**Kick-off: hand-cranked Halloween spider box**

A group of web toy shops wants a jump-scare box for its autumn range. A visitor turns a crank on a closed box, the lid flies open and a spider jumps out. It sells as a kit that the owner builds and can later rebuild into other things.

**Volume and price.** 20,000 kits a year. The shops compare offers every January and expect repeat orders to get cheaper. Aim for 16 euros ex works, tooling included.

**Must fit.** The owners' building system: 8 mm hole pitch; 4.9 mm round holes with recesses 6 mm wide and 0.8 mm deep; cross-shaped axles, 4.7 mm across with 1.8 mm arms; 3.2 mm bars.

**Targets**
- Closed, at most 115 x 115 mm and 100 mm high; the crank may stand out 50 mm more.
- Under 300 g without packing.
- The spider's back ends at least 30 mm above the rim, within 0.5 s of release.
- It fires within five turns, cranked either way, but not on every turn.
- No more than 5 N at the crank handle, and 5 N to push the spider back in.
- 10 N from a careless hand, on the crank or the spider, does no damage.
- Once armed, it stays armed while carried about.
- No batteries. No tools or glue, for building or for opening one side to show the works.
- For age 8 and up, indoors, to EN 71-1.

**Our shop.** We mould plastic toys. Our tool room builds moulds with four slides at most, and every slide adds cost. We don't work metal.

## Design

**What the brief comes down to**

The spider, about 25 g, must rise from under a lid to well above the rim, on energy stored by hand. Three loads size the parts: the springs while armed, the stop at the end of the jump, and a 10 N hand on the crank or the spider's head.

**Getting the spider out level**

1. *A four-bar linkage carries the spider.* A single arm would tip it by the full 57° of the stroke. With a 64 mm lower link, two 56 mm upper links and pivots 24 mm apart, it pitches only about 5.5°. Its back ends about 120 mm above the table.

2. *The springs hold the linkage armed.* A plunger on the same springs would need a latch carrying 38 N. At a friction of 0.2 that takes 7.6 N to slide free, and the latch and the plunger's guide are more pieces to build. Here the armed lower link lies 1° past dead centre. The springs press it onto a rest block with 2 x 19 N x 0.17 mm = 6.5 N mm, and the spider's weight adds about 20 N mm. More than 1° would make the crank lift the lid further before the jump.

3. *Two small coils drive it.* Each has 0.75 mm wire, 6.45 mm mean diameter and six coils, so 1.9 N/mm. Armed, it is squeezed from 18.3 to 8.5 mm: 19 N. Down to the buffers the pair gives 1.9 x (9.8² - 5.8²) = 0.12 J. Lifting the spider 56 mm takes 0.014 J and the lid about as much, so most is left for speed and friction.

4. *Cheeks close the spring force on itself.* The springs push 38 N onto the middle of the pivot axle. Carried only by the uprights, 32 mm to each side, the axle would see about 80 MPa; acetal yields near 65. Launcher cheeks 16 mm from the middle bring it to about 37 MPa, and they also hold the springs' feet. That stress stays on while the box is armed: creep is still to be worked out, with softer springs if the axle sags.

5. *Rubber first, then a hard stop.* After 57° the shock eyes strike two TPE buffers. Stopped at 75°, the back would end 38 mm above the rim, not 32, but there it moves only 8 mm up or down per radian of the link: a straight push to reset it would take 104 N mm / 8 mm = 13 N. At 57° it moves 37 mm per radian, and 163 N mm / 37 mm = 4.4 N. The spider's weight pulls back with only 0.25 N x 37 mm = 9 N mm, so the springs keep the shock eyes pressed into the buffers, and the spider stays up. If the buffers don't take the whole blow of the jump, the upper links meet two ball pins in the left wall at 95°, before the shock rods reach the end of their slots.

**Hiding the moment**

6. *Gears of 8 and 24 teeth.* A lever on the crank itself would fire on every turn. At 3:1 the lever comes round once in three turns, in either direction. It lifts the front upper link from below.

7. *A cam adds reach.* The plain lever lifts the lower link about 19.5°. A 2.5 mm cam under the upper link, 36 mm from its pivot, makes that 23°. I estimate that 11 to 14° is enough at a friction of 0.1 to 0.2; dry, dusty joints need more.

8. *A third gear only brakes.* Its ribbed pin drags in the carrier beam and masks the moment when the lever meets the link.

**A lid that stays out of the way**

9. *The lid has its own spring.* A loose lid could fall back on the spider. This one's shock lies just past centre when shut. At 20° its 12 N mm only balances the 32 g lid (0.31 N x 40 mm x cos 20°); at 30° it gives 17 against 11 and carries the lid on, and it holds the lid open at 97°.

**A box made of building pieces**

10. *13 x 13 x 11 pitches.* That is 104 x 104 x 88 mm, with room inside for an 88 mm lid. A one-piece tub would need far fewer pieces, but nobody could rebuild it. Eight equal wall panels and four equal corners share two moulds.

11. *The front wall comes off.* Six pins hold it, and with the crank pulled off its axle it comes away by hand.

12. *The wall steadies the crank.* A 10 N push down at the handle's end acts 60 mm from the carrier beam. A short beam in the wall, 16 mm from the carrier, takes 37.5 N of it. The carrier's 27.5 N, at 12 mm, bends the axle with 330 N mm; over 7.2 mm³ that is 46 MPa.

**Two main plastics, simple moulds**

13. *ABS for beams, panels and body; acetal for pins, axles and gears.* Acetal runs dry on ABS, and its prongs spring back. Ribs only 0.1 mm tight grip the axles, so the rest of each hole can slide.

14. *The price aim sets the shapes.* The 237 pieces have 60 shapes. Beams have all their holes one way, with draft from the middle, so they need no slides.

**Making**
- Beams, cross axles, leg bars and spider shells: plain two-plate moulds.
- Pins: a core slide for each hollow end, and on most a gate on a flat of the collar, where no stub can rub.
- Flat panels: four slides for the edge holes, the most our tool room builds.
- Buffers: moulded TPE, gated at the heel, away from the struck face.
- Bought: three plated steel coils per kit. There are no motors, cables or hoses.

**Building and service**
1. Snap each shock together over its coil.
2. Build the spider's body.
3. Stack the chassis from the middle outward: lower link, shocks, buffers, cheeks, spider, upper links, legs, uprights, rails. The front upright brings the gears and trigger with it.
4. Fit the left wall, then the right wall with its lid, then the rear and front walls.
5. Push on the crank.

To reset: turn the lever clear, push the spider's back straight down, shut the lid. To service: pull off the crank and the front wall.

**Check against the brief**

| Target | Verdict |
|---|---|
| Size | Met: 104 x 104 x 88 mm, crank 40 mm out; allowed are 115 x 115 x 100 and 50 |
| Under 300 g | Estimated at 240 g; to be weighed |
| 30 mm above the rim | Met: 120 - 88 = 32 mm; the buffers' give only adds to it |
| Within 0.5 s | Estimated at 0.2 s; to be tested |
| Five turns, not every turn | Three turns at most by the gearing; firing in stiff joints to be tested |
| 5 N at the crank | About 60 N mm at the trigger / 3, plus 15 of drag, over 16 mm: 2.2 N; to be tested |
| 5 N to reset | Not shown. Without friction, pushed straight down: at the top, 163 N mm / 37 mm = 4.4 N on the back, and 163 N mm / 33 mm = 4.9 N at its front edge. Along the spider's arc, 175 N mm / 64 mm = 2.7 N. The front edge leaves 0.1 N for friction and spring tolerance: to be worked out and tested, with launch coils of a lower rate if it passes 5 N |
| 10 N misuse | Crank axle 46 MPa, yield 65. A push down on the raised spider's head lowers it from 163 N mm / 24 mm = 6.8 N upward; 10 N x 57 mm / 21 mm then puts 14 N in each upper link. Not worked out yet: a sideways push on the spider, and 10 N x 16 mm / 4 mm = 40 N on a pinion tooth with the lid held shut. To be tested |
| Stays armed | Holds upright without friction, by 6.5 + 20 N mm. Upside down, 6.5 against 20 leaves it to friction; shaking to be tested. If it fires, the link must lie further past centre |
| No batteries, tools or glue; one side opens | No batteries or glue: met. Opening by hand: six pins at an estimated 25 N each, pulled off corner by corner; to be tested |
| Fits the system | Met: 8 mm pitch, 4.9 mm holes with 6 x 0.8 mm recesses, 4.7 mm axles with 1.8 mm arms, 3.2 mm bars |
| EN 71-1 | To be tested |
| 16 euros | Not costed; shared panels, slide-free beams and only two coil types serve it. Moulds for 58 shapes must be priced before release; once they are paid off, repeat orders can get cheaper |

**Weak spots still open**
- The lid rises 2 to 6° before the jump, and by an estimated 16° or more if friction passes about 0.23; then the pivots need a slicker plastic.
- The ratio is a whole number, so the handle, turned the same way, stands at the same angle at every jump.
- A lever left upright blocks the reset.
- With the lid open, under 0.8 N on its edge tips the box (2.4 N x 52 mm / 164 mm). It needs a fold-out foot on the hinge side, which isn't in the model yet.

design.py (build123d, millimetres) builds the pieces and their assembly, and ends with product, the parts list, where each made piece names the folder of its shop programs. Part 1 of 2:

FILE: design.py
"""Halloween spider box: a hand-cranked jump-scare box, built from moulded beams, panels, pins and cross axles."""

import math
from functools import cache

from build123d import *


# ---------------------------------------------------------------- sizes of the system
PITCH = 8
GAP = 0.1                                # each piece stays so far inside its grid cell
THICK = PITCH - 2 * GAP                  # along a hole
THIN = THICK / 2
WIDE = 7.4                               # across a beam or hub
DRAFT = 0.6
HOLE = 4.9
CBORE, CBORE_DEEP = 6, 0.8               # takes a pin's collar or barb
POCKET_WIDE, POCKET_DEEP = 5, 3          # coring between holes
POCKET_CORNER = 0.4
RING = 7.2                               # what the coring leaves round a hole
CHEEK_RING = 8.4                         # and round the cheek's loaded holes
LEG_POCKET, LEG_POCKET_AT = 4.4, 5.8     # cores the cheek's leg; from its foot
SHANK = 4.7                              # pins and cross axles: 0.2 of play in a round hole
SLIP = 0.06                              # play of an axle, bar or peg in the hole that holds it
ARM = 1.8                                # of a cross axle
ARM_SLOT = ARM + SLIP
GRIP = 0.1                               # interference, on small ribs alone: a piece slides on with about 20 N
CRUSH_WIDE, CRUSH_LONG = 0.3, 0.4        # crest of a rib in a hole; it beds in at the first push
LEAD_IN = 0.4
HEAD_DISH, HEAD_DISH_DEEP = 4, 0.1       # in an axle's head
BAR, BAR_LONG = 3.2, 24
BEND = math.degrees(math.atan2(4, 3))    # bent beams follow the 3-4-5 triangle

# pins
PIN_BORE = 3
COLLAR, COLLAR_HALF = 5.7, 0.8
GATE_SINK, GATE_SEAT = 0.35, 2           # a flat on a collar or an axle's arm keeps the gate's stub from rubbing
PIN_LONG = 7.8                           # from the middle of the collar
BARB, BARB_FROM = 5.5, 7                 # its back is a 45 degree ramp: a pin pulls out again with about 25 N
SLIT, SLIT_DEEP = 1, 6                   # each prong closes by 0.3 in a hole
RIB_WIDE = 0.6                           # friction ribs; they fill the hole, and their pads press on it
PAD_FROM, PAD_TO = 5.4, 6.3              # near the tip, where the prongs are springy
MIDDLE_SLOT = 5                          # lets the middle of a long pin give under its pads
BALL, BALL_OUT, NECK, NECK_BORE = 5.8, 4, 3.8, 1.8

# connectors, bushes and joiners
SOCKET, LOBE = 7.2, 4.2                  # fluted sleeve round a cross hole
SOCKET_FROM = PITCH / 2
SOCKET_TO = 1.5 * PITCH - GAP
PEEP_LONG, PEEP_WIDE = 4.4, 1            # windows of the hinge connector and the bush
KNUCKLE_FROM, KNUCKLE_TO = 1, 6.3        # square block behind the hinge connector's hub
FLANGE = 1.2
WAIST = 6.6
NOTCH, NOTCH_DEEP = 3, 0.5               # four scallops in one flange of the bush
GROOVE, GROOVE_WIDE = 6.4, 1.8           # of the half bush
SLEEVE_SLOT = 2 * (CBORE_DEEP + GAP)
RELIEF = 1                               # width of the slot that opens a cross hole
LUG_FROM, LUG_UP = 3.3, 1.5 * PITCH       # the post foot's lug, from the foot's pin
LUG_THICK, LUG_WIDE, LUG_LONG = 2.4, 4, 3.4
REST_UP = 1.3                            # rise of the block that the cocked link lies on
CAM_AT, CAM_RISE, CAM_RAMP = 5.5 * PITCH, 2.5, PITCH / 2  # the cam under the trigger link, from its tail hole

# panels
PANEL_HOLES = 11
PANEL_HALF = PANEL_HOLES * PITCH / 2 - GAP
END_FROM = PANEL_HALF - THICK            # inner face of the end beams
BOSS_AT = 4 * PITCH
RAIL_HOLES = 7
RAIL_DEEP = THICK - CBORE_DEEP           # a barb snaps behind the rail
SKIN = 1.1
NECK_OUT = 2.6                           # the panel's edge beside a boss, from the boss's centre
FLUTE_LONG, FLUTE_WIDE, FLUTE_DEEP = 73, 2.8, 0.2
BACKING_WIDE, BACKING_HIGH = 5, 0.4      # keeps the skin even under a flute
ROW_POCKET_DEEP = 5.5
END_CHAMFER = 2.2                        # on the end beams of a wall panel
CORNER_HOLE = (2 * PITCH, -PITCH)        # second end hole of the corner panel
CORNER_CENTRE = (0, -2.5 * PITCH)
CORNER_R = 2.5 * PITCH + THIN
CORNER_WALL = 2
CORNER_END_DEEP = 6.5
WINDOW_HIGH, WINDOW_SHORT, WINDOW_LONG = 6.4, 7.4, 10.4
CORE_HIGH, CORE_DEEP, CORE_END = 6.6, 16, 1.6  # coring between the windows
CORE_WALL = 1.2
SCOOP_FROM, SCOOP_FLARE = -2.6, 22
VENT_FROM, VENT_HIGH, VENT_DRAFT = 10, 4.4, 3  # where a scoop opens into the window beside it
TIP_POCKET_DEEP = 3.5                    # the small pocket beside the second end hole
DIMPLE, DIMPLE_DEEP = 3, 0.2             # round dents in the corner panel's face and the gear wheel's web
DIMPLE_ANGLE = 21                        # round the corner panel from its rail
BOSS_WEB = 5                             # ties a boss to the panel's end

# gears
MODULE, PRESSURE_ANGLE, BACKLASH = 1, 20, 0.2
PINION_TEETH, WHEEL_TEETH = 8, 24
SHIFT = 0.3                              # plus on the pinions, minus on the wheel
PINION_TIP, PINION_ROOT, PINION_FACE = 10, 6, 5.6
WHEEL_TIP, WHEEL_ROOT, WHEEL_FACE = 25.5, 21.4, 4
WHEEL_RIM, WHEEL_WEB = 19.2, 1.4
GEAR_HUB, WHEEL_BOSS = 6.4, 6.7
WHEEL_SLOT, WHEEL_RIB, WHEEL_DIMPLES = 12.6, 9.6, 15  # across the hub: its relief slot, its rib, and the two dimples

# shocks
CYLINDER, CYLINDER_LONG = 7.6, 23.3
CYLINDER_BORE, BORE_FROM = 4.3, 4
WINDOW_WIDE, WINDOW_FROM, WINDOW_TO = 2, 4.4, 15.5
ROD, SEAT_AT = 4, 4.9
LAUNCH_ROD_LONG, LID_ROD_LONG = 32.3, 35.6  # link and lid meet their stops before the hooks do
HOOK, HOOK_WIDE, HOOK_LONG = 5.6, 1.6, 1.3
FORK_SLIT, FORK_DEEP = 1.7, 9            # closes far enough for the hooks to pass the bore
COIL = 7.2
SPIGOT, SPIGOT_LONG = 5.5, 1.2           # centres the coil on its seat
LAUNCH_WIRE, LAUNCH_COILS, LAUNCH_FREE = 0.75, 6, 18.3  # 19 N cocked and 11 N at the buffers
LID_WIRE, LID_COILS, LID_FREE = 0.5, 6, 24              # 4 N shut and 0.9 N open
BUFFER, BUFFER_WAIST = 7.6, 5.6          # 70 Shore A: the pair gives about 27 N/mm
BUFFER_ANGLE, BUFFER_LEAN = 104, 20      # from the lower pivot to a buffer's lobe, low enough for a straight push to reset the spider; lean of its back

# spider, in the coupler's plane: x runs back from the upper link's tip, y up
SPINE_UP, SPINE_OUT = 9.7, 4.4
FIN, FINS_AT = 3.2, (-22, -10.8)
HIP_REACH = 2 * PITCH
LEGS = ((-43.6, 35, 210), (-35.6, 34, 247), (-27.6, 38, 290), (-16.4, 22, 330))  # place on the spine, splay, swing
BACK_SLOPE, BACK_AT = 23, (2, 9.6)       # underside of the abdomen plate at its tail
PLATE_LONG, PLATE_THICK, PLATE_FRONT, PLATE_TAIL = 30, 3.2, 23, 14
SHELL_WALL, TUBE, PEG_LONG = 1.3, 5.6, 3
SHELL_PEG_AT, SHELL_POST = (-20, 5.2), 5.7
ABDOMEN_TOP = 15                         # width of the strip along its back
NOSE_AT, NOSE_LIP, NOSE_SLOPE = -31, 1.2, 30  # its front is cut back, so that the spider is under way before it meets the lid
ABDOMEN = ((-32, 32, 7), (-24, 31, 6.8), (-16, 28, 5.8), (-8, 23, 4.2), (0, 16, 1.8))  # along, width, height
HOLLOW_TAIL = (-3, 18.8, 2.7)            # the section at which its hollow ends
HEAD_AT, HEAD_LONG, HEAD_CORNER = -52.4, 9.6, 2.5
EYE, EYE_THICK, EYE_UP = 6, 3, 6.8
HEAD_HIGH = WIDE / 2 + EYE_UP + EYE / 2
EYE_SEAT = HEAD_LONG / 2 - PEG_LONG + GAP  # where the grip on an eye's peg begins

# ---------------------------------------------------------------- the mechanism
X, Y, Z = Vector(1, 0, 0), Vector(0, 1, 0), Vector(0, 0, 1)
FLOOR = THIN                             # height of the lowest row of holes


def grid(x, y, level):
    """A point of the grid, in pitches."""
    return Vector(x * PITCH, y * PITCH, FLOOR + level * PITCH)


def ray(angle):
    """A direction in the front view, anticlockwise from the right."""
    return X * math.cos(math.radians(angle)) + Z * math.sin(math.radians(angle))


def bearing(start, end):
    return math.degrees(math.atan2(end.Z - start.Z, end.X - start.X))


def included(first, second, opposite):
    """The angle between two sides of a triangle."""
    return math.degrees(math.acos((first**2 + second**2 - opposite**2) / (2 * first * second)))


LOWER_PIVOT, UPPER_PIVOT = grid(-3, 0, 2), grid(-3, 0, 5)
LOWER_LINK, UPPER_LINK, COUPLER = 8 * PITCH, 7 * PITCH, 3 * PITCH
BASE_AXLES = (2, 3)                      # in pitches from the middle
REST_AT = grid(BASE_AXLES[1], 0, 0)
ANCHOR_REACH = 44.7                      # from the lower pivot to the feet of the launch shocks
PAST_CENTRE = 1                          # cocked, the springs press the link onto its rest; with more, the lid lifts before the jump
CHEEK_KNEE = grid(1.5, 0, 1.4)           # where the cheek's leg leaves its tie
BALLS_AT = grid(-5.5, 0, 9)              # the ball pins carry the shut lid, and are the links' last stop
HINGE, POST_TOP = grid(5, 0, 10), grid(5, 0, 4)
LID_SPAN = 10 * PITCH
WHEEL_ANGLE = -5
RATIO = WHEEL_TEETH / PINION_TEETH
PINION_ANGLE = -RATIO * (WHEEL_ANGLE + 180 / WHEEL_TEETH)
ROLLER_ANGLE = 40
SLIT_ALONG_LOAD = 90                     # the shocks' pins are turned so that the spring doesn't press their prongs shut
ASIDE = 14 * PITCH


def linkage(lower):
    """The tips of the lower and the upper links, for an angle of the lower link."""
    low = LOWER_PIVOT + ray(lower) * LOWER_LINK
    upper = bearing(UPPER_PIVOT, low) + included((low - UPPER_PIVOT).length, UPPER_LINK, COUPLER)
    return low, UPPER_PIVOT + ray(upper) * UPPER_LINK


def against_balls():
    """The angle of the lower link at which the upper links meet the ball pins."""
    ball = BALLS_AT + X * BALL_OUT
    upper = bearing(UPPER_PIVOT, ball) - math.degrees(math.asin((WIDE + BALL) / 2 / (ball - UPPER_PIVOT).length))
    high = UPPER_PIVOT + ray(upper) * UPPER_LINK
    return bearing(LOWER_PIVOT, high) - included((high - LOWER_PIVOT).length, LOWER_LINK, COUPLER)


REST_TOP = REST_AT + Z * REST_UP
COCKED = bearing(LOWER_PIVOT, REST_TOP) + math.degrees(math.asin(WIDE / (REST_TOP - LOWER_PIVOT).length))
ANCHOR = LOWER_PIVOT + ray(COCKED + PAST_CENTRE) * ANCHOR_REACH
CUSHIONED = BUFFER_ANGLE - included(PITCH, PITCH, (BUFFER + WIDE) / 2)  # the shock eyes meet the rubber
FIRED = against_balls()
LOWER_TIP, UPPER_TIP = linkage(COCKED)
SPIDER_ANGLE = bearing(UPPER_TIP, LOWER_TIP) + BEND
SHOCK_EYE = LOWER_PIVOT + ray(COCKED) * PITCH
LID_TILT = math.degrees(math.asin((PITCH - (WIDE + BALL) / 2) / LID_SPAN))  # shut, its roller lies on the ball pins
LID_EYE = HINGE + ray(LID_TILT - 90) * PITCH
LID_OPEN = LID_TILT + 2 * math.degrees(math.atan2(PITCH / 2 + GAP, WIDE / 2))  # open, its edge beam leans on the wall's rim
LAUNCH_FITTED = (SHOCK_EYE - ANCHOR).length - CYLINDER_LONG - SEAT_AT
LID_FITTED = (LID_EYE - POST_TOP).length - CYLINDER_LONG - SEAT_AT

# ---------------------------------------------------------------- features that many pieces share
UP = (Align.CENTER, Align.CENTER, Align.MIN)
DOWN = (Align.CENTER, Align.CENTER, Align.MAX)
SLOPE = math.tan(math.radians(DRAFT))


def row(count, angle=0):
    """Hole centres from the origin outward."""
    return [tuple(Vector(k * PITCH, 0).rotate(Axis.Z, angle))[:2] for k in range(count)]


def both_faces(thick):
    return Plane.XY.offset(thick / 2), Plane((0, 0, -thick / 2), x_dir=X, z_dir=-Z)


@cache
def cross(arm, tips):
    with BuildSketch() as section:
        Rectangle(2 * tips, arm)
        Rectangle(arm, 2 * tips)
        Circle(tips / 2, mode=Mode.INTERSECT)
    return section.sketch


def ribs(section, wide, turn):
    """Four ribs round z, with a section given as (radius, z) points."""
    with BuildPart() as four:
        with BuildSketch(Plane.XZ):
            Polygon(*section, align=None)
        revolve()
        extrude(cross(wide, PITCH).rotate(Axis.Z, turn), amount=2 * PITCH, dir=Z, both=True, mode=Mode.INTERSECT)
    return four.part


@cache
def crush_ribs(shaft, turn=0):
    """Stand in a hole and grip a shaft, with a lead-in from either side."""
    half = [((shaft - GRIP) / 2, CRUSH_LONG / 2), (shaft / 2 + 2 * GAP, CRUSH_LONG / 2 + 2 * LEAD_IN)]
    return ribs(half + [(r, -z) for r, z in reversed(half)], CRUSH_WIDE, turn)


@cache
def floor_ribs(shaft, turn=0):
    """The same for a blind hole whose floor is z = 0: they run on to it, so that the core draws out."""
    crest, foot = (shaft - GRIP) / 2, shaft / 2 + 2 * GAP
    return ribs([(foot, 0), (crest, 0), (crest, 3 * LEAD_IN), (foot, PITCH / 2)], CRUSH_WIDE, turn)


@cache
def cross_hole(long=THICK, draft=0, grips=(0,)):
    """A sliding fit for a cross axle. At each of grips, crush ribs bear on the tips of its arms."""
    with BuildPart() as hole:
        extrude(cross(ARM_SLOT, SHANK + SLIP), amount=long / 2 + GAP, dir=Z, taper=-draft)
        mirror(about=Plane.XY)
        for z in grips:
            add(Pos(0, 0, z) * crush_ribs(SHANK), mode=Mode.SUBTRACT)
    return hole.part


@cache
def pin_hole(long=THICK, bore=HOLE, ends=2):
    """A round hole along z, drafted from its middle and counterbored at the top or at both ends."""
    floor, mouth = long / 2 - CBORE_DEEP, long / 2 + GAP
    top = [(bore / 2 + floor * SLOPE, floor), (CBORE / 2 - CBORE_DEEP * 2 * SLOPE, floor), (CBORE / 2, mouth), (0, mouth)]
    bottom = [(r, -z) for r, z in reversed(top)] if ends == 2 else [(0, -long / 2), (bore / 2, -long / 2)]
    with BuildPart() as hole:
        with BuildSketch(Plane.XZ):
            Polygon((bore / 2, 0), *top, *bottom, align=None)
        revolve()
    return hole.part


@cache
def dimple():
    """A shallow round dent in a face that looks up z."""
    radius = (DIMPLE**2 / 4 + DIMPLE_DEEP**2) / (2 * DIMPLE_DEEP)
    with BuildPart() as dent:
        with BuildSketch(Plane.XZ):
            with Locations((0, radius - DIMPLE_DEEP)):
                Circle(radius)
            Rectangle(DIMPLE, 2 * LEAD_IN, align=(Align.MIN, Align.CENTER), mode=Mode.INTERSECT)
        revolve()
    return dent.part


@cache
def hub(across=WIDE, long=THICK):
    with BuildPart() as body:
        with BuildSketch():
            Circle(across / 2)
        extrude(amount=long / 2, both=True, taper=DRAFT)
    return body.part


def strips(legs, wide):
    """Round-ended strips over rows of holes."""
    with BuildSketch() as outline:
        for leg in legs:
            SlotCenterPoint((Vector(leg[0]) + Vector(leg[-1])) / 2, leg[-1], wide)
    return outline.sketch


def coring(area, holes, ring=RING):
    """The pockets that are left of an area between the rings round its holes."""
    with BuildSketch() as pockets:
        add(area)
        with Locations(*holes):
            Circle(ring / 2, mode=Mode.SUBTRACT)
        fillet(pockets.vertices(), POCKET_CORNER)
    return pockets.sketch


def liftarm(legs, keyed=None, holes=None, cored=None, ring=RING, outline=None):
    """A beam with its holes along z. keyed gives the cross holes, each with the angle of its arms."""
    keyed = keyed or {}
    holes = holes or list(dict.fromkeys(centre for leg in legs for centre in leg))
    pockets = coring(strips(cored or legs, POCKET_WIDE), holes, ring)
    with BuildPart() as beam:
        extrude(outline or strips(legs, WIDE), amount=THICK / 2, dir=Z, both=True, taper=DRAFT)
        extrude(Pos(0, 0, THICK / 2) * pockets, amount=-POCKET_DEEP, dir=Z, taper=DRAFT, mode=Mode.SUBTRACT)
        split(bisect_by=Plane.XY)
        mirror(about=Plane.XY)
        for centre in holes:
            with Locations(Location(centre, keyed.get(centre, 0))):
                add(cross_hole(draft=DRAFT) if centre in keyed else pin_hole(), mode=Mode.SUBTRACT)
    return beam.part


# ---------------------------------------------------------------- beams
def make_beam_1():
    """Lies under the crank in the front wall, and takes a heavy hand off the crank axle."""
    with BuildPart() as beam:
        add(hub())
        add(pin_hole(), mode=Mode.SUBTRACT)
    return beam.part


def make_beam_2():
    return liftarm([row(2)])


def make_beam_7():
    return liftarm([row(7)])


def make_beam_9():
    return liftarm([row(9)])


def make_beam_11():
    return liftarm([row(11)])


def make_l_beam_3x5():
    return liftarm([row(5), row(3, 90)])


def make_l_beam_2x4():
    keyed = row(4)[-1]
    with BuildPart() as beam:
        add(liftarm([row(4), row(2, 90)], {keyed: 0}))
        with BuildSketch(*both_faces(THICK)):
            with Locations(keyed):
                Rectangle(PITCH / 2, RELIEF, align=(Align.MAX, Align.CENTER))
        extrude(amount=-POCKET_DEEP, taper=DRAFT, mode=Mode.SUBTRACT)
    return beam.part


def make_l_beam_2x3():
    return liftarm([row(3), row(2, 90)])


def make_t_beam():
    return liftarm([[(-PITCH, 0), *row(2)], row(3, 90)])


def make_bent_beam():
    back, drop = row(4, 180), row(4, -BEND)
    return liftarm([back, drop], {back[-1]: 0, drop[-1]: -BEND})


def make_launcher_cheek():
    """Ties the lower pivot, at the origin, to the shock's anchor, so that no axle carries the spring over a long span."""
    flat = lambda point: (point.X - LOWER_PIVOT.X, point.Z - LOWER_PIVOT.Z)
    arm, anchor, foot = row(3), flat(ANCHOR), flat(grid(BASE_AXLES[0], 0, 0))
    tie, leg = [arm[-1], anchor], [flat(CHEEK_KNEE), foot]
    pocket = Vector(foot) + (Vector(leg[0]) - Vector(foot)).normalized() * LEG_POCKET_AT
    with BuildPart() as cheek:
        add(liftarm([arm, tie, leg], {arm[0]: 0, foot: 0}, [*arm, anchor, foot], [tie], CHEEK_RING))
        with BuildSketch(*[Plane(pocket + Z * s * THICK / 2, z_dir=Z * s) for s in (1, -1)]):
            Circle(LEG_POCKET / 2)
        extrude(amount=-POCKET_DEEP, taper=DRAFT, mode=Mode.SUBTRACT)
    return cheek.part


def make_lid_lever():
    return liftarm([row(2)], {(0, 0): 0})


def make_trigger_link():
    """The front upper link. On its cam the trigger lever lifts the spider beyond the point where the springs take over."""
    holes, crest = row(9), (CAM_AT, -CAM_RISE)
    ramps = [[(CAM_AT + s * CAM_RAMP, 0), crest] for s in (1, -1)]
    with BuildSketch() as outline:
        add(strips([holes, *ramps], WIDE))
        fillet(outline.vertices().group_by(Axis.Y)[1].sort_by_distance((*crest, 0))[:2], WIDE / 2)
    return liftarm([holes], outline=outline.sketch)


def make_trigger_lever():
    first, middle, last = row(3)
    with BuildPart() as lever:
        extrude(strips([row(3)], WIDE), amount=THIN / 2, dir=Z, both=True, taper=DRAFT)
        with Locations(first, last):
            add(cross_hole(THIN), mode=Mode.SUBTRACT)
        with Locations(middle):
            add(pin_hole(THIN), mode=Mode.SUBTRACT)
    return lever.part


# ---------------------------------------------------------------- panels
@cache
def edge_holes(count, deep):
    """A row of holes along x, sunk from z = 0 downward, with the coring between them."""
    holes = [(x - (count - 1) * PITCH / 2, 0) for x, _ in row(count)]
    with BuildPart() as cutter:
        extrude(coring(strips([holes], POCKET_WIDE), holes), amount=-ROW_POCKET_DEEP, dir=Z, taper=DRAFT)
        with Locations(*[(x, 0, -deep / 2) for x, _ in holes]):
            add(pin_hole(deep, ends=1))
    return cutter.part


def panel_edges(across):
    """The four edge faces of a flat panel, each with its number of holes."""
    side = across * PITCH / 2 - GAP
    return ([(Plane(Y * s * side, x_dir=X, z_dir=Y * s), RAIL_HOLES) for s in (1, -1)]
            + [(Plane(X * s * PANEL_HALF, x_dir=Y, z_dir=X * s), across) for s in (1, -1)])


def flat_panel(across, chamfered=False):
    """Eleven pitches along x, with its smooth face up."""
    side = across * PITCH / 2 - GAP
    boss_out = (across - 1) * PITCH / 2
    flutes = GridLocations(0, 2 * PITCH, 1, across // 2)
    with BuildPart() as panel:
        with BuildSketch():
            Rectangle(2 * END_FROM + 2, 2 * (boss_out + NECK_OUT))
        extrude(amount=THIN, both=True, taper=DRAFT)
        with BuildSketch(Plane.XZ):
            SlotCenterToCenter((RAIL_HOLES - 1) * PITCH, THICK)
        extrude(amount=side, both=True)
        with BuildSketch(Plane.YZ.offset(END_FROM), Plane.YZ.offset(-PANEL_HALF)):
            if chamfered:
                chamfer(Rectangle(2 * side, THICK).vertices(), END_CHAMFER)
            else:
                SlotCenterToCenter(2 * boss_out, THICK)
        extrude(amount=THICK)
        with BuildSketch(Plane.XY.offset(-THIN)):
            Rectangle(2 * END_FROM, 2 * (side - RAIL_DEEP))
        extrude(amount=THICK - SKIN, taper=DRAFT, mode=Mode.SUBTRACT)
        with BuildSketch(Plane.XY.offset(THIN - SKIN)):
            with flutes:
                Rectangle(2 * END_FROM, BACKING_WIDE)
        extrude(amount=-BACKING_HIGH / 2)
        with BuildSketch(Plane.XY.offset(THIN)):
            with flutes:
                Rectangle(FLUTE_LONG, FLUTE_WIDE)
        extrude(amount=-FLUTE_DEEP, mode=Mode.SUBTRACT)
        with GridLocations(2 * BOSS_AT, 2 * boss_out, 2, 2):
            add(hub(THICK))
            add(pin_hole(), mode=Mode.SUBTRACT)
        for face, count in panel_edges(across):
            with Locations(face):
                add(edge_holes(count, THICK + GAP if count == across else RAIL_DEEP + GAP), mode=Mode.SUBTRACT)
    return panel.part


def make_wall_panel():
    return flat_panel(3, chamfered=True)


def make_lid_panel():
    return flat_panel(5)


CORNER_LEVELS = [k * 2 * PITCH for k in range(-2, 3)]  # of the holes in the rail


def corner_rail_holes():
    """The five holes in a corner panel's rail, and the coring between them."""
    with BuildPart() as cutter:
        with Locations(*[Plane((RAIL_DEEP / 2 + GAP / 2 - THIN, 0, z), z_dir=-X) for z in CORNER_LEVELS]):
            add(pin_hole(RAIL_DEEP + GAP, ends=1))
        for z in CORNER_LEVELS[1:]:
            with BuildSketch(Plane((-THIN, 0, z - PITCH), x_dir=Y, z_dir=X)):
                Rectangle(POCKET_WIDE, CORE_HIGH)
            with BuildSketch(Plane((CORE_DEEP - THIN, CORE_END / 2 - POCKET_WIDE / 2 + 2 * GAP, z - PITCH), x_dir=Y, z_dir=X)):
                Rectangle(CORE_END, CORE_HIGH - LEAD_IN)
            loft()
    return cutter.part


def corner_end_holes(end):
    """The two holes in the upper (1) or lower (-1) end of a corner panel, and the coring between them."""
    with BuildSketch() as pocket:
        with Locations(CORNER_CENTRE):
            Circle(CORNER_R - CORE_WALL)
        with Locations((0, CORE_WALL - THIN)):
            Rectangle(CORNER_HOLE[0] - THIN, THICK, align=Align.MIN, mode=Mode.INTERSECT)
        Circle(THIN, mode=Mode.SUBTRACT)
    with BuildSketch() as tip_pocket:
        with Locations(CORNER_CENTRE):
            Circle(CORNER_R - SKIN)
        with Locations((CORNER_HOLE[0] - THIN + SKIN, CORNER_HOLE[1])):
            Rectangle(THIN - SKIN, PITCH, align=Align.MIN, mode=Mode.INTERSECT)
        with Locations(CORNER_HOLE):
            Circle(RING / 2, mode=Mode.SUBTRACT)
    with BuildPart() as cutter:
        extrude(Pos(0, 0, end * PANEL_HALF) * tip_pocket.sketch, amount=TIP_POCKET_DEEP, dir=-Z * end, taper=DRAFT)
        with Locations(*[Plane((x, y, end * (PANEL_HALF - CORNER_END_DEEP / 2)), z_dir=Z * end) for x, y in ((0, 0), CORNER_HOLE)]):
            add(pin_hole(CORNER_END_DEEP, ends=1))
        extrude(Pos(0, 0, end * PANEL_HALF) * pocket.sketch, amount=CORNER_END_DEEP, dir=-Z * end, taper=DRAFT)
    return cutter.part


def corner_windows(levels):
    """The pockets in a corner panel's back, into which the pins of its rail snap."""
    with BuildPart() as windows:
        for z in levels:
            with BuildSketch(Plane.XZ.offset(THIN)):
                with Locations((RAIL_DEEP - THIN, z)):
                    Rectangle(WINDOW_SHORT if abs(z) == BOSS_AT else WINDOW_LONG, WINDOW_HIGH, align=(Align.MIN, Align.CENTER))
            extrude(amount=-THICK, taper=DRAFT)
        with Locations(CORNER_CENTRE):
            Cylinder(CORNER_R - SKIN, 2 * PANEL_HALF, mode=Mode.INTERSECT)
    return windows.part


def corner_vents():
    """The square ends of the two scoops in a corner panel's face."""
    with BuildPart() as vents:
        with BuildSketch(Plane.XZ.offset(-SCOOP_FROM)):
            with Locations((VENT_FROM, BOSS_AT), (VENT_FROM, -BOSS_AT)):
                Rectangle(CORNER_HOLE[0] - VENT_FROM, VENT_HIGH, align=(Align.MIN, Align.CENTER))
        extrude(amount=-THICK, taper=-VENT_DRAFT)
    return vents.part


def make_corner_panel():
    """Eleven pitches along z. Its rail continues the wall along x; its bosses pin it to the next wall, along y."""
    centre, far = Vector(CORNER_CENTRE), Vector(CORNER_HOLE)
    out = (far - centre).normalized()
    inner_r = CORNER_R - CORNER_WALL
    knee = (math.sqrt(inner_r**2 - (centre.Y + THIN) ** 2), -THIN)
    lip_in, lip_out, foot = far + X * (THIN - CORNER_WALL), far + X * THIN, far.Y - THIN
    with BuildSketch() as shell:
        with BuildLine():
            Polyline(knee, (0, -THIN), (0, THIN))
            RadiusArc((0, THIN), centre + out * CORNER_R, CORNER_R)
            RadiusArc(centre + out * CORNER_R, lip_out, THIN)
            Polyline(lip_out, lip_in, centre + out * inner_r)
            RadiusArc(centre + out * inner_r, knee, -inner_r)
        make_face()
    with BuildSketch() as lip:
        Polygon(lip_in, (lip_in.X + GAP, foot), (lip_out.X - GAP, foot), lip_out, align=None)
    with BuildSketch() as end:
        add(shell.sketch)
        with Locations((0, 0), far):
            Circle(THIN)
        Polygon((far.X - THIN - GAP, -THIN), (far.X - THIN, far.Y), far, centre + out * inner_r, (knee[0], 1 - THIN), align=None)
    with BuildPart() as boss:
        with BuildSketch() as section:
            Circle(THIN - GAP / 2)
            Rectangle(PITCH / 2 + LEAD_IN, BOSS_WEB, align=(Align.MIN, Align.CENTER))
        extrude(amount=-THIN, taper=DRAFT)
        extrude(section.sketch, amount=PITCH / 2 + 2 * GAP, dir=Z, taper=DRAFT)
    with BuildPart() as boss_hole:
        add(pin_hole())
        with BuildSketch(Plane.XZ):
            neck, mouth = SCOOP_FROM - far.Y, SCOOP_FROM - far.Y + PITCH / 2
            flare = PITCH / 2 * math.tan(math.radians(SCOOP_FLARE))
            Polygon((0, PITCH / 2), (CBORE / 2, PITCH / 2), (CBORE / 2 + GAP, neck), (CBORE / 2 + GAP + flare, mouth), (0, mouth), align=None)
        revolve()
    with BuildPart() as panel:
        extrude(end.sketch, amount=PANEL_HALF, dir=Z, both=True)
        with BuildSketch(Plane.XZ.offset(-foot + GAP)):
            Rectangle(8 * PITCH, 2 * END_FROM)
        extrude(amount=-3 * PITCH, taper=DRAFT, mode=Mode.SUBTRACT)
        extrude(shell.sketch, amount=END_FROM, dir=Z, both=True)
        extrude(lip.sketch, amount=BOSS_AT, dir=Z, both=True)
        with BuildSketch(Plane.YZ):
            SlotOverall(2 * END_FROM + 1, THICK, rotation=90)
        extrude(amount=-THIN)
        for s in (1, -1):
            with Locations(Plane((far.X, far.Y, s * BOSS_AT), x_dir=Z * s, z_dir=Y)):
                add(boss.part)
                add(boss_hole.part, mode=Mode.SUBTRACT)
            add(corner_end_holes(s), mode=Mode.SUBTRACT)
        outward = Y.rotate(Axis.Z, -DIMPLE_ANGLE)
        with Locations(Plane(centre + outward * CORNER_R, x_dir=Z, z_dir=outward)):
            add(dimple(), mode=Mode.SUBTRACT)
        add([corner_vents(), corner_windows(CORNER_LEVELS)], mode=Mode.SUBTRACT)
        add(corner_rail_holes(), mode=Mode.SUBTRACT)
    return panel.part


# ---------------------------------------------------------------- pins
def pin_ribs(*crest):
    """Friction ribs, two on each prong, whose crest runs through these (diameter, z) points."""
    root = SHANK / 2 - 2 * GAP
    return ribs([(root, crest[0][1]), *[(across / 2, z) for across, z in crest], (root, crest[-1][1])], RIB_WIDE, 45)


@cache
def pin_end(pitches=1, friction=True):
    """Half a collar, and a hollow shank up z with a slit, barbed tip. The prongs spring along x."""
    last = (pitches - 1) * PITCH
    tip, foot, rise = last + PIN_LONG, last + BARB_FROM, (BARB - SHANK) / 2
    pad = lambda start, stop: [(HOLE, start - LEAD_IN), (HOLE + GRIP, start), (HOLE + GRIP, stop), (SHANK - GAP, stop + LEAD_IN)]
    with BuildPart() as end:
        with BuildSketch(Plane.XZ):
            Polygon((PIN_BORE / 2, 0), (COLLAR / 2, 0), (COLLAR / 2, COLLAR_HALF), (SHANK / 2, COLLAR_HALF), (SHANK / 2, foot), (BARB / 2, foot + rise),
                    (SHANK / 2 + GAP / 2, tip), (PIN_BORE / 2, tip), align=None)
        revolve()
        with BuildSketch(Plane.XY.offset(foot - LEAD_IN)):  # the barb thins out toward the slit, so that all of it passes the hole
            Circle(COLLAR)
            SlotOverall(BARB + SLIP, SHANK + SLIP, mode=Mode.SUBTRACT)
        extrude(amount=PITCH, mode=Mode.SUBTRACT)
        if friction:
            add(pin_ribs((HOLE, last + COLLAR_HALF), *pad(last + PAD_FROM, last + PAD_TO)))
        if pitches > 1:
            add(pin_ribs((HOLE, COLLAR_HALF), *pad(PITCH / 2 - LEAD_IN, PITCH / 2 + LEAD_IN)))
        with BuildSketch(Plane.XZ):
            with Locations((0, tip)):
                SlotOverall(2 * SLIT_DEEP, SLIT, rotation=90)
            if pitches > 1:
                with Locations((0, PITCH / 2)):
                    SlotOverall(MIDDLE_SLOT, SLIT, rotation=90)
        extrude(amount=COLLAR, both=True, mode=Mode.SUBTRACT)
    return end.part


@cache
def gate_flat():
    """Cut from a pin's collar, where it is gated."""
    with BuildPart() as flat:
        with Locations((COLLAR / 2, 0, 0)):
            Box(2 * GATE_SINK, COLLAR, 2 * COLLAR_HALF)
    return flat.part


def pin(pitches, friction):
    """One pitch below the collar, and one or two above it."""
    with BuildPart() as body:
        add(pin_end(pitches, friction))
        add(pin_end(1, friction), rotation=(180, 0, 0))
        add(gate_flat(), mode=Mode.SUBTRACT)
    return body.part


def make_friction_pin():
    return pin(1, True)


def make_smooth_pin():
    return pin(1, False)


def make_long_pin():
    return pin(2, True)


def make_shock_pin():
    """Its ribbed middle sits in the link, and a shock turns on each smooth end."""
    return pin(2, False)


def axle_pin(friction, pitches):
    """A pin above the origin, a cross axle below it."""
    long = pitches * PITCH + 2 * LEAD_IN - 2 * GAP
    with BuildPart() as body:
        add(pin_end(1, friction))
        Cylinder(PIN_BORE / 2, COLLAR_HALF, align=UP)
        with Locations((0, 0, LEAD_IN - pitches * PITCH / 2)):
            add(axle(pitches, long))
        add(gate_flat(), mode=Mode.SUBTRACT)
    return body.part


def make_axle_pin():
    return axle_pin(True, 1)


def make_crank_axle():
    """Its collar lies in the carrier's outer counterbore, and takes the push that fits the crank."""
    return axle_pin(False, 3)


def make_bush_pin():
    """A long pin above the origin, and below it a bush for the end of a cross axle."""
    with BuildPart() as body:
        add(pin_end(2))
        Cylinder(COLLAR / 2, LEAD_IN, align=DOWN)
        with Locations((0, 0, -PITCH / 2)):
            add(make_bush())
            add(cross_hole(), mode=Mode.SUBTRACT)
    return body.part


def make_ball_pin():
    with BuildPart() as body:
        add(pin_end())
        Cylinder(NECK / 2, BALL_OUT, align=DOWN)
        with Locations((0, 0, -BALL_OUT)):
            Sphere(BALL / 2)
        Cylinder(NECK_BORE / 2, BALL_OUT + BALL / 4, align=DOWN, mode=Mode.SUBTRACT)
        add(gate_flat(), mode=Mode.SUBTRACT)
    return body.part


def make_hub_pin():
    """A hub with its hole along z, and a friction pin along x."""
    with BuildPart() as body:
        add(hub())
        with Locations(Plane(X * PITCH / 2, x_dir=Y, z_dir=X)):
            add(pin_end())
            Cylinder(COLLAR / 2, PITCH / 2, align=DOWN)
        add(pin_hole(), mode=Mode.SUBTRACT)
    return body.part


def make_four_pin_connector():
    """Three pitches along x: upright holes at the ends, four pins and the middle hole along y."""
    ends = [(s * PITCH, 0) for s in (1, -1)]
    with BuildPart() as body:
        with BuildSketch():
            SlotCenterToCenter(2 * PITCH, THICK)
        extrude(amount=THIN, both=True, taper=DRAFT)
        with BuildSketch(Plane.XZ):
            SlotCenterToCenter(2 * PITCH, THICK - GAP)
        extrude(amount=PITCH, both=True, mode=Mode.INTERSECT)
        with Locations(*[Plane((x, s * PITCH / 2, 0), x_dir=X, z_dir=Y * s) for x, _ in ends for s in (1, -1)]):
            add(pin_end())
            Cylinder(COLLAR / 2, PITCH / 2, align=DOWN)
        with Locations(*ends):
            Cylinder(HOLE / 2, PITCH, mode=Mode.SUBTRACT)
        add(pin_hole(), rotation=(90, 0, 0), mode=Mode.SUBTRACT)
        with BuildSketch(*both_faces(THICK)):
            Rectangle(PITCH, POCKET_WIDE - 1)
        extrude(amount=-LEAD_IN, mode=Mode.SUBTRACT)
    return body.part


# ---------------------------------------------------------------- axles and bushes
def axle(pitches, long=None, head=False):
    """A cross axle along z. A head at its top end lies flush in a counterbore."""
    long = long or pitches * PITCH - 2 * GAP
    with BuildPart() as shaft:
        blank = Cylinder(SHANK / 2, long)
        chamfer(blank.edges().filter_by(GeomType.CIRCLE), LEAD_IN)
        extrude(cross(ARM, 2 * SHANK), amount=long, both=True, mode=Mode.INTERSECT)
        if head:
            with Locations((0, 0, long / 2)):
                Cylinder(COLLAR / 2, COLLAR_HALF - GAP, align=DOWN)
                Cylinder(HEAD_DISH / 2, HEAD_DISH_DEEP, align=DOWN, mode=Mode.SUBTRACT)
    return shaft.part


def make_axle_2():
    return axle(2)


def make_axle_3():
    return axle(3)


def make_axle_4():
    return axle(4)


def make_axle_7():
    return axle(7)


def make_axle_9():
    return axle(9)


def make_axle_11():
    """Both its ends run close to the walls, so its gate is sunk in the middle of an arm."""
    with BuildPart() as shaft:
        add(axle(11))
        with Locations((SHANK / 2, 0, 0)):
            Box(2 * GATE_SINK, SHANK, GATE_SEAT, mode=Mode.SUBTRACT)
    return shaft.part


def make_headed_axle_3():
    return axle(3, head=True)


def make_bush():
    with BuildPart() as bush:
        Cylinder(WAIST / 2, THICK)
        with BuildSketch(*both_faces(THICK)):
            Circle(WIDE / 2)
        extrude(amount=-FLANGE)
        with BuildSketch(Plane.XY.offset(-THICK / 2)):
            with PolarLocations((WIDE + NOTCH) / 2 - NOTCH_DEEP, 4, start_angle=45):
                Circle(NOTCH / 2)
        extrude(amount=FLANGE, mode=Mode.SUBTRACT)
        with BuildSketch(Plane.XZ):
            SlotOverall(PEEP_LONG, PEEP_WIDE, rotation=90)
        extrude(amount=WIDE, both=True, mode=Mode.SUBTRACT)
        add(cross_hole(), mode=Mode.SUBTRACT)
    return bush.part


def make_half_bush():
    with BuildPart() as bush:
        Cylinder(WIDE / 2, THIN)
        with BuildSketch(Plane.XZ):
            Polygon((WIDE / 2, -GROOVE_WIDE / 2), (WIDE / 2, GROOVE_WIDE / 2), (GROOVE / 2, 0), align=None)
        revolve(mode=Mode.SUBTRACT)
        add(cross_hole(THIN), mode=Mode.SUBTRACT)
    return bush.part


def make_rest_block():
    with BuildPart() as block:
        extrude(strips([[(0, 0), (0, REST_UP)]], WIDE), amount=THICK / 2, dir=Z, both=True, taper=DRAFT)
        add(cross_hole(draft=DRAFT), mode=Mode.SUBTRACT)
    return block.part


def joiner(pitches, hole):
    """A fluted sleeve along z."""
    with BuildPart() as sleeve:
        extrude(cross(LOBE, WIDE), amount=pitches * PITCH / 2 - GAP, both=True)
        add(hole, mode=Mode.SUBTRACT)
    return sleeve.part


def make_joiner_2():
    return joiner(2, cross_hole(2 * PITCH - 2 * GAP))


def crank_joiner_hole():
    """Takes two pitches of the crank axle from below and one of the stub from above, and grips both where they meet."""
    with BuildPart() as hole:
        add(cross_hole(3 * PITCH - 2 * GAP, grips=()))
        with Locations(*[Plane(Z * PITCH / 2, x_dir=X, z_dir=Z * s) for s in (1, -1)]):
            add(floor_ribs(SHANK), mode=Mode.SUBTRACT)
    return hole.part


def make_joiner_3():
    return joiner(3, crank_joiner_hole())


# ---------------------------------------------------------------- connectors
@cache
def socket_hole():
    """A blind cross hole along x, whose inner corners are cut back to grip a bar as well."""
    with BuildPart() as hole:
        with BuildSketch(Plane.YZ.offset(SOCKET_FROM)):
            add(cross(ARM_SLOT, SHANK + SLIP))
            Circle((BAR + SLIP) / 2)
        extrude(amount=PITCH)
        with Locations(Plane.YZ.offset(SOCKET_FROM)):
            add([floor_ribs(SHANK), floor_ribs(BAR, 45)], mode=Mode.SUBTRACT)
    return hole.part


def connector(hole):
    """A hub with the given hole along z, and a socket along x for a cross axle or a bar."""
    with BuildPart() as body:
        add(hub())
        extrude(Plane.YZ * cross(LOBE, SOCKET), amount=SOCKET_TO)
        add(socket_hole(), mode=Mode.SUBTRACT)
        add(hole, mode=Mode.SUBTRACT)
    return body.part


def make_angle_connector():
    return connector(pin_hole())


def make_hip_connector():
    """Eight crush ribs in its hub grip a cross axle at any angle, so that it stays where it is set."""
    with BuildPart() as hole:
        add(pin_hole(bore=SHANK + SLIP))
        add([crush_ribs(SHANK), crush_ribs(SHANK, 45)], mode=Mode.SUBTRACT)
    return connector(hole.part)


def make_hinge_connector():
    """A hub with a cross hole along z, a square block, and a round, flanged socket along x."""
    with BuildPart() as body:
        add(hub())
        with BuildSketch(Plane.XZ):
            with Locations((KNUCKLE_FROM, 0)):
                Rectangle(KNUCKLE_TO - KNUCKLE_FROM, WIDE, align=(Align.MIN, Align.CENTER))
        extrude(amount=WAIST / 2 + GAP, both=True, taper=DRAFT)
        with BuildSketch(Plane.YZ):
            Circle(WAIST / 2)
        extrude(amount=SOCKET_TO)
        with BuildSketch(Plane.YZ.offset(SOCKET_TO)):
            Circle(WIDE / 2)
        extrude(amount=-FLANGE)
        with BuildSketch(Plane.XZ):
            Rectangle(PEEP_WIDE, PEEP_LONG)
            with Locations((PITCH, 0)):
                Rectangle(PEEP_LONG, PEEP_WIDE)
        extrude(amount=WIDE, both=True, mode=Mode.SUBTRACT)
        add([cross_hole(), socket_hole()], mode=Mode.SUBTRACT)
    return body.part


def cross_block(second_hole):
    """A round hole along z, and one pitch along x a second hole along y."""
    with BuildPart() as block:
        with BuildSketch():
            SlotCenterPoint((PITCH / 2, 0), (PITCH, 0), WIDE)
            with Locations((PITCH, 0)):
                Rectangle(THICK, WIDE)
        extrude(amount=THIN, both=True, taper=DRAFT)
        with BuildSketch(Plane.XZ):
            SlotCenterPoint((0, 0), (PITCH, 0), THICK - GAP)
        extrude(amount=WIDE, both=True, mode=Mode.INTERSECT)
        add(pin_hole(), mode=Mode.SUBTRACT)
        with Locations(Plane(X * PITCH, x_dir=X, z_dir=Y)):
            add(second_hole, mode=Mode.SUBTRACT)
    return block.part


def make_hinge_bearing():
    return cross_block(pin_hole(WIDE))


def make_post_foot():
    """A cross block with an arm, whose lug bears inside the wall panel: the lid spring can't turn it on its pin."""
    with BuildPart() as foot:
        add(cross_block(cross_hole()))
        with BuildSketch():
            Polygon((-LUG_FROM - LUG_THICK, -LUG_UP - LUG_WIDE / 2), (-LUG_FROM + LUG_THICK / 2, -LUG_UP - LUG_WIDE / 2), (0, -WIDE / 2 + LEAD_IN),
                    (-LUG_FROM, -LUG_THICK / 2), (-LUG_FROM - LUG_THICK, -LUG_UP + LUG_WIDE / 2), align=None)
        extrude(amount=THIN - GAP, dir=Z, both=True, taper=DRAFT)
        with BuildSketch(Plane.XY.offset(THIN - LEAD_IN)):
            with Locations((-LUG_FROM - LUG_THICK / 2 + GAP / 2, -LUG_UP)):
                Rectangle(LUG_THICK - 2 * GAP, LUG_WIDE - 2 * GAP)
        extrude(amount=LUG_LONG, taper=DRAFT)
        add(pin_hole(), mode=Mode.SUBTRACT)
    return foot.part


# ---------------------------------------------------------------- gears and crank
def teeth(count, shift, root, tip):
    """Involute teeth, the first on the x axis."""
    alpha = math.radians(PRESSURE_ANGLE)
    base = MODULE * count / 2 * math.cos(alpha)
    thick = MODULE * (math.pi / 2 + 2 * shift * math.tan(alpha)) - BACKLASH / 2

    def flank(r, k, side):
        roll = math.acos(min(base / r, 1))
        half = thick / (MODULE * count) + math.tan(alpha) - alpha - math.tan(roll) + roll
        return Vector(r, 0).rotate(Axis.Z, k * 360 / count + side * math.degrees(half))

    low = max(base, root / 2)
    radii = (low, (low + tip / 2) / 2, tip / 2)
    with BuildSketch() as outline:
        with BuildLine():
            for k in range(count):
                for side in (-1, 1):
                    ThreePointArc(*[flank(r, k, side) for r in radii])
                    if low > root / 2:
                        Line(flank(root / 2, k, side), flank(low, k, side))
                Line(flank(tip / 2, k, -1), flank(tip / 2, k, 1))
                Line(flank(root / 2, k, 1), flank(root / 2, k + 1, -1))
        make_face()
    return outline.sketch


def make_pinion():
    with BuildPart() as gear:
        extrude(teeth(PINION_TEETH, SHIFT, PINION_ROOT, PINION_TIP), amount=PINION_FACE / 2, dir=Z, both=True)
        with BuildSketch(*both_faces(THICK)):
            Circle(PINION_ROOT / 2 - GAP)
        extrude(amount=(PINION_FACE - THICK) / 2)
        add(cross_hole(), mode=Mode.SUBTRACT)
    return gear.part


def make_gear_wheel():
    with BuildPart() as gear:
        extrude(teeth(WHEEL_TEETH, -SHIFT, WHEEL_ROOT, WHEEL_TIP), amount=WHEEL_FACE / 2, dir=Z, both=True)
        with BuildSketch(*both_faces(WHEEL_FACE)):
            Circle(WHEEL_RIM / 2)
        extrude(amount=(WHEEL_WEB - WHEEL_FACE) / 2, taper=DRAFT, mode=Mode.SUBTRACT)
        with Locations(*both_faces(WHEEL_WEB)):
            with GridLocations(0, WHEEL_DIMPLES, 1, 2):
                add(dimple(), mode=Mode.SUBTRACT)
        with BuildSketch():
            Circle(GEAR_HUB / 2)
            SlotOverall(WHEEL_RIB, ARM, rotation=90)
        extrude(amount=THICK / 2, both=True, taper=DRAFT)
        with GridLocations(PITCH, PITCH, 2, 2):
            add(hub(WHEEL_BOSS))
            Cylinder(HOLE / 2, PITCH, mode=Mode.SUBTRACT)
        with BuildSketch():
            SlotOverall(WHEEL_SLOT, RELIEF)
        extrude(amount=PITCH / 2, both=True, taper=-DRAFT, mode=Mode.SUBTRACT)
        add(cross_hole(), mode=Mode.SUBTRACT)
    return gear.part


def make_crank_arm():
    """A boss on z, a thin arm along x on its upper half, and a smooth pin for the grip."""
    throw = row(3)
    with BuildPart() as crank:
        with BuildSketch(Plane.XZ):
            with Locations((PITCH, THIN / 2)):
                Rectangle(4 * PITCH, THIN)
        extrude(amount=WIDE, both=True, taper=DRAFT)
        extrude(strips([throw], WIDE - GAP), amount=THICK, dir=Z, mode=Mode.INTERSECT)
        Cylinder(WIDE / 2, THICK)
        with Locations((*throw[-1], PITCH / 2)):
            add(pin_end(1, False))
            Cylinder(COLLAR / 2, LEAD_IN, align=DOWN)
        with Locations((*throw[1], THIN / 2)):
            add(cross_hole(THIN), mode=Mode.SUBTRACT)
        add(cross_hole(), mode=Mode.SUBTRACT)
    return crank.part


def make_crank_grip():
    """A sleeve that takes a pin from either end; the barb snaps into the slot."""
    long = 2 * PITCH - 2 * GAP
    with BuildPart() as sleeve:
        Cylinder(WIDE / 2, long)
        add(pin_hole(long), mode=Mode.SUBTRACT)
        Box(BARB + 2 * GAP, PITCH, SLEEVE_SLOT, mode=Mode.SUBTRACT)
    return sleeve.part


# ---------------------------------------------------------------- shocks and buffers
def barrel_bore():
    """The bore of a shock cylinder along x, with a lead-in for the rod's hooks."""
    with BuildPart() as bore:
        with BuildSketch():
            Polygon((BORE_FROM, 0), (BORE_FROM, CYLINDER_BORE / 2 - GAP / 2), (CYLINDER_LONG - LEAD_IN, CYLINDER_BORE / 2 + 1.5 * GAP),
                    (CYLINDER_LONG + GAP, CYLINDER_BORE / 2 + LEAD_IN), (CYLINDER_LONG + GAP, 0), align=None)
        revolve(axis=Axis.X)
    return bore.part


def make_shock_cylinder():
    """The eye is on z and the barrel along x. The rod's hooks run in the two windows."""
    with BuildPart() as body:
        add(hub())
        with BuildSketch(Plane.YZ):
            Circle(WIDE / 2 - GAP)
        extrude(amount=BORE_FROM)
        with BuildSketch(Plane.YZ.offset(BORE_FROM - 1)):
            Circle(CYLINDER / 2)
        extrude(amount=CYLINDER_LONG - BORE_FROM + 1)
        add(barrel_bore(), mode=Mode.SUBTRACT)
        with Locations((WINDOW_FROM, 0)):
            Box(WINDOW_TO - WINDOW_FROM, WINDOW_WIDE, PITCH, align=(Align.MIN, Align.CENTER, Align.CENTER), mode=Mode.SUBTRACT)
        add(pin_hole(), mode=Mode.SUBTRACT)
    return body.part


def shock_rod(long):
    """The eye is on z and the rod along x, with a seat for the coil and a forked, hooked tip."""
    with BuildPart() as rod:
        eye = Cylinder(WIDE / 2, THICK)
        chamfer(eye.edges().filter_by(GeomType.CIRCLE), LEAD_IN)  # guides the link down between two eyes
        with BuildSketch(Plane.YZ):
            Circle(SOCKET / 2 - GAP / 2)
        extrude(amount=SEAT_AT)
        with BuildSketch(Plane.YZ):
            Circle(SPIGOT / 2)
        extrude(amount=SEAT_AT + SPIGOT_LONG)
        with BuildSketch(Plane.YZ):
            Circle(ROD / 2)
        extrude(amount=long)
        with BuildSketch(Plane.XZ):
            hook = [(long, ROD / 2 - LEAD_IN), (long - HOOK_LONG + LEAD_IN, HOOK / 2), (long - HOOK_LONG, HOOK / 2)]
            Polygon(*hook, *[(x, -z) for x, z in reversed(hook)], align=None)
        extrude(amount=HOOK_WIDE / 2, both=True)
        with BuildSketch(Plane.XZ):
            with Locations((long, 0)):
                SlotOverall(2 * FORK_DEEP, FORK_SLIT)
        extrude(amount=ROD, both=True, mode=Mode.SUBTRACT)
        add(pin_hole(), mode=Mode.SUBTRACT)
    return rod.part


def make_launch_rod():
    return shock_rod(LAUNCH_ROD_LONG)


def make_lid_rod():
    return shock_rod(LID_ROD_LONG)


def coil(wire, fitted):
    with BuildPart() as spring:
        with BuildSketch():
            Circle(COIL / 2)
            Circle(COIL / 2 - wire, mode=Mode.SUBTRACT)
        extrude(amount=fitted)
    return spring.part


def make_launch_spring():
    return coil(LAUNCH_WIRE, LAUNCH_FITTED)


def make_lid_spring():
    return coil(LID_WIRE, LID_FITTED)


BUFFER_SOLE = WIDE / 2 + GAP - PITCH     # from the pivot down to the cross beam


def make_rubber_buffer():
    """Sits on the pivot axle. The shock's eye strikes its solid lobe, and its heel stands on the cross beam."""
    lobe = Vector(row(2, BUFFER_ANGLE)[-1])
    waist = Vector(BUFFER_WAIST / 2, 0).rotate(Axis.Z, BUFFER_ANGLE - 90)
    shoulder = lobe + Vector(GAP - BUFFER / 2, 0).rotate(Axis.Z, -BUFFER_LEAN)
    heel = shoulder.X - (shoulder.Y - BUFFER_SOLE) * math.tan(math.radians(BUFFER_LEAN))
    with BuildPart() as buffer:
        with BuildSketch():
            with Locations((0, 0), lobe):
                Circle(BUFFER / 2)
            Polygon(waist, waist + lobe, shoulder, (heel, BUFFER_SOLE), (-BUFFER / 4, BUFFER_SOLE), align=None)
        extrude(amount=BUFFER / 2, taper=DRAFT)
        mirror(about=Plane.XY)
        extrude(cross(ARM, SHANK - GRIP), amount=PITCH, both=True, mode=Mode.SUBTRACT)
    return buffer.part


# ---------------------------------------------------------------- spider
BACK = Plane((*BACK_AT, 0), x_dir=X.rotate(Axis.Z, -BACK_SLOPE), z_dir=Y.rotate(Axis.Z, -BACK_SLOPE))
CARRIER_PEGS = [(x - BACK_AT[0]) / math.cos(math.radians(BACK_SLOPE)) for x in FINS_AT]  # along the abdomen plate
SHELL_PEGS = [(SHELL_PEG_AT[0], s * SHELL_PEG_AT[1]) for s in (1, -1)]
CARRIER_WIDE = 2 * PITCH - 2 * GAP


@cache
def peg():
    """Stands on z = 0, with a lead-in at its tip."""
    with BuildPart() as body:
        Cylinder(BAR / 2, PEG_LONG, align=UP)
        chamfer(body.edges().sort_by(Axis.Z)[-1], LEAD_IN)
    return body.part


@cache
def peg_hole(long):
    """Runs up from z = 0, with crush ribs half way."""
    with BuildPart() as hole:
        Cylinder((BAR + SLIP) / 2, long, align=UP)
        with Locations((0, 0, long / 2)):
            add(crush_ribs(BAR), mode=Mode.SUBTRACT)
    return hole.part

def make_spider_carrier():
    """Lies between the bent beams. Two fins hold the spine axles and carry the abdomen on pegs."""
    holes = row(4, 180)
    with BuildPart() as carrier:
        with BuildSketch():
            add(strips([holes], WIDE))
            for x in FINS_AT:
                tops = [(edge, BACK_AT[1] + (BACK_AT[0] - edge) * math.tan(math.radians(BACK_SLOPE))) for edge in (x + FIN / 2, x - FIN / 2)]
                Polygon((x - FIN / 2, 0), (x + FIN / 2, 0), *tops, align=None)
        extrude(amount=CARRIER_WIDE / 2, both=True, taper=DRAFT)
        with BuildSketch(Plane.XY.offset(CARRIER_WIDE / 2)):
            add(coring(strips([holes], POCKET_WIDE - 1), [holes[0], holes[-1]]))
        extrude(amount=(SHELL_WALL - CARRIER_WIDE) / 2, taper=DRAFT, mode=Mode.SUBTRACT)
        split(bisect_by=Plane.XY)
        mirror(about=Plane.XY)
        with Locations(*[BACK.location * Pos(x, 0) for x in CARRIER_PEGS]):
            add(peg())
            Cylinder(BAR / 2, LEAD_IN, align=DOWN)
        add(cross_hole(CARRIER_WIDE, DRAFT, grips=(-0.75 * PITCH, 0.75 * PITCH)), mode=Mode.SUBTRACT)
        with Locations(holes[-1]):
            add(cross_hole(CARRIER_WIDE, DRAFT), mode=Mode.SUBTRACT)
        with Locations(*[Plane((x, SPINE_UP, s * SPINE_OUT), x_dir=Y, z_dir=inward) for x, inward in zip(FINS_AT, (X, -X)) for s in (1, -1)]):
            add(cross_hole(FIN, grips=((FIN - CRUSH_LONG + GAP) / 2,)), mode=Mode.SUBTRACT)
    return carrier.part


def make_abdomen_plate():
    """A wedge plate with its tail at the origin, hollow underneath."""
    holes = [(x, 0) for x in CARRIER_PEGS] + SHELL_PEGS
    with BuildSketch() as outline:
        Polygon((0, -PLATE_TAIL / 2), (0, PLATE_TAIL / 2), (-PLATE_LONG, PLATE_FRONT / 2), (-PLATE_LONG, -PLATE_FRONT / 2), align=None)
        fillet(outline.vertices(), 2 * SHELL_WALL)
    with BuildPart() as plate:
        extrude(outline.sketch, amount=PLATE_THICK, dir=Z, taper=DRAFT)
        extrude(offset(outline.sketch, -SHELL_WALL, mode=Mode.PRIVATE), amount=PLATE_THICK - SHELL_WALL, dir=Z, taper=DRAFT, mode=Mode.SUBTRACT)
        with Locations(*holes):
            Cylinder(TUBE / 2, PLATE_THICK, align=UP)
            add(peg_hole(PLATE_THICK), mode=Mode.SUBTRACT)
    return plate.part


def dome(rows, wall=0.0):
    """Lofts the abdomen, or the room inside it, through its sections: a flat back between two rounded flanks."""
    with BuildPart() as body:
        for x, wide, high in rows:
            foot, top, high = wide / 2 - 1.6 * wall, ABDOMEN_TOP / 2 - wall, high - wall
            with BuildSketch(Plane.YZ.offset(x)):
                with BuildLine():
                    Line((-foot, 0), (foot, 0))
                    Line((-top, high), (top, high))
                    for s in (1, -1):
                        ThreePointArc((s * foot, 0), (s * (top + 0.62 * (foot - top)), 0.62 * high), (s * top, high))
                make_face()
        loft()
        with BuildSketch(Plane.XZ):
            slope = math.radians(NOSE_SLOPE)
            lip = Vector(NOSE_AT + GAP + wall * math.tan(slope / 2), NOSE_LIP - wall)
            crest = lip + Vector(2 * PITCH, 0).rotate(Axis.Z, NOSE_SLOPE)
            Polygon((lip.X - GAP, lip.Y - NOSE_LIP), lip, crest, (PITCH, crest.Y), (PITCH, lip.Y - NOSE_LIP), align=None)
        extrude(amount=PLATE_LONG, both=True, mode=Mode.INTERSECT)
    return body.part


def make_abdomen():
    with BuildPart() as shell:
        add(dome(ABDOMEN))
        add(dome([*ABDOMEN[:-1], HOLLOW_TAIL], SHELL_WALL), mode=Mode.SUBTRACT)
        with Locations(*SHELL_PEGS):
            add(peg(), rotation=(180, 0, 0))
            Cone(BAR / 2 + GAP, BAR / 2 + 2 * GAP, SHELL_POST, align=UP)
    return shell.part


def make_spider_head():
    """Looks along z: two cross holes for the spine axles, and above them two holes for the eyes."""
    with BuildPart() as head:
        with BuildSketch():
            with Locations((0, (HEAD_HIGH - WIDE) / 2)):
                RectangleRounded(CARRIER_WIDE, HEAD_HIGH, HEAD_CORNER)
        extrude(amount=HEAD_LONG / 2, both=True, taper=DRAFT)
        with Locations(*[(s * SPINE_OUT, 0) for s in (1, -1)]):
            add(cross_hole(HEAD_LONG, DRAFT), mode=Mode.SUBTRACT)
            with Locations((0, EYE_UP, EYE_SEAT)):
                add(peg_hole(PEG_LONG), mode=Mode.SUBTRACT)
                Cone(BAR / 2 + 2.5 * GAP, BAR / 2 + 1.5 * GAP, HEAD_LONG / 2 + EYE_SEAT, align=DOWN, mode=Mode.SUBTRACT)
        with BuildSketch(Plane.XY.offset(-HEAD_LONG / 2)):
            with Locations((0, (HEAD_HIGH - WIDE) / 2)):
                SlotOverall(HEAD_HIGH - 3 * SHELL_WALL, SHELL_WALL, rotation=90)
        extrude(amount=HEAD_LONG - 2 * SHELL_WALL, taper=DRAFT, mode=Mode.SUBTRACT)
    return head.part


def make_spider_eye():
    with BuildPart() as eye:
        with BuildSketch():
            Circle(EYE / 2)
        extrude(amount=EYE_THICK, taper=DRAFT)
        fillet(eye.edges().sort_by(Axis.Z)[-1], LEAD_IN)
        add(peg(), rotation=(180, 0, 0))
    return eye.part


def make_leg_bar():
    with BuildPart() as bar:
        Cylinder(BAR / 2, BAR_LONG, align=UP)
        fillet(bar.edges().filter_by(GeomType.CIRCLE), LEAD_IN)
    return bar.part


# ---------------------------------------------------------------- the kit: name -> shape, material, colour
ABS, POM, TPE, STEEL = "ABS", "acetal (POM)", "TPE", "spring steel"
BLACK, ORANGE, GREY, DARK_GREY = "black plastic", "#ff8a12 plastic", "#b9bdbb plastic", "#7d8280 plastic"
BLUE, RED, BROWN, TAN, WHITE = "#0a64d8 plastic", "#d0221a plastic", "#7a4630 plastic", "#c9b184 plastic", "white plastic"
KIT = {
    "Beam 1": (make_beam_1, ABS, BLACK),
    "Beam 2": (make_beam_2, ABS, BLACK),
    "Beam 7": (make_beam_7, ABS, BLACK),
    "Beam 9": (make_beam_9, ABS, BLACK),
    "Beam 11": (make_beam_11, ABS, BLACK),
    "Orange beam 7": (make_beam_7, ABS, ORANGE),
    "Orange beam 9": (make_beam_9, ABS, ORANGE),
    "L beam 3x5": (make_l_beam_3x5, ABS, BLACK),
    "L beam 2x4": (make_l_beam_2x4, ABS, BLACK),
    "L beam 2x3": (make_l_beam_2x3, ABS, BLACK),
    "T beam": (make_t_beam, ABS, BLACK),
    "Bent beam": (make_bent_beam, ABS, BLACK),
    "Launcher cheek": (make_launcher_cheek, ABS, BLACK),
    "Lid lever": (make_lid_lever, ABS, BLACK),
    "Trigger link": (make_trigger_link, ABS, BLACK),
    "Trigger lever": (make_trigger_lever, ABS, BLACK),
    "Wall panel": (make_wall_panel, ABS, BLACK),
    "Lid panel": (make_lid_panel, ABS, BLACK),
    "Corner panel": (make_corner_panel, ABS, ORANGE),
    "Black pin": (make_friction_pin, POM, BLACK),
    "Blue pin": (make_friction_pin, POM, BLUE),
    "Smooth pin": (make_smooth_pin, POM, GREY),
    "Black long pin": (make_long_pin, POM, BLACK),
    "Blue long pin": (make_long_pin, POM, BLUE),
    "Shock pin": (make_shock_pin, POM, TAN),
    "Axle pin": (make_axle_pin, POM, BLUE),
    "Bush pin": (make_bush_pin, POM, BLACK),
    "Ball pin": (make_ball_pin, POM, BLACK),
    "Hub pin": (make_hub_pin, POM, BLACK),
    "Four pin connector": (make_four_pin_connector, POM, GREY),
    "Axle 2": (make_axle_2, POM, RED),
    "Axle 3": (make_axle_3, POM, GREY),
    "Axle 4": (make_axle_4, POM, BLACK),
    "Axle 7": (make_axle_7, POM, BLACK),
    "Axle 9": (make_axle_9, POM, GREY),
    "Red axle 11": (make_axle_11, POM, RED),
    "Headed axle 3": (make_headed_axle_3, POM, BROWN),
    "Crank axle": (make_crank_axle, POM, GREY),
    "Grey bush": (make_bush, ABS, GREY),
    "Black bush": (make_bush, ABS, BLACK),
    "Grey half bush": (make_half_bush, ABS, GREY),
    "Black half bush": (make_half_bush, ABS, BLACK),
    "Rest block": (make_rest_block, ABS, BLACK),
    "Lid roller": (make_joiner_2, ABS, BLACK),
    "Hinge sleeve": (make_joiner_2, ABS, BLACK),
    "Crank joiner": (make_joiner_3, ABS, GREY),
    "Angle connector": (make_angle_connector, ABS, BLACK),
    "Hip connector": (make_hip_connector, ABS, BLACK),
    "Hinge connector": (make_hinge_connector, ABS, BLACK),
    "Hinge bearing": (make_hinge_bearing, ABS, BLACK),
    "Post foot": (make_post_foot, ABS, BLACK),
    "Pinion": (make_pinion, POM, DARK_GREY),
    "Gear wheel": (make_gear_wheel, POM, DARK_GREY),
    "Crank arm": (make_crank_arm, POM, GREY),
    "Crank grip": (make_crank_grip, POM, ORANGE),
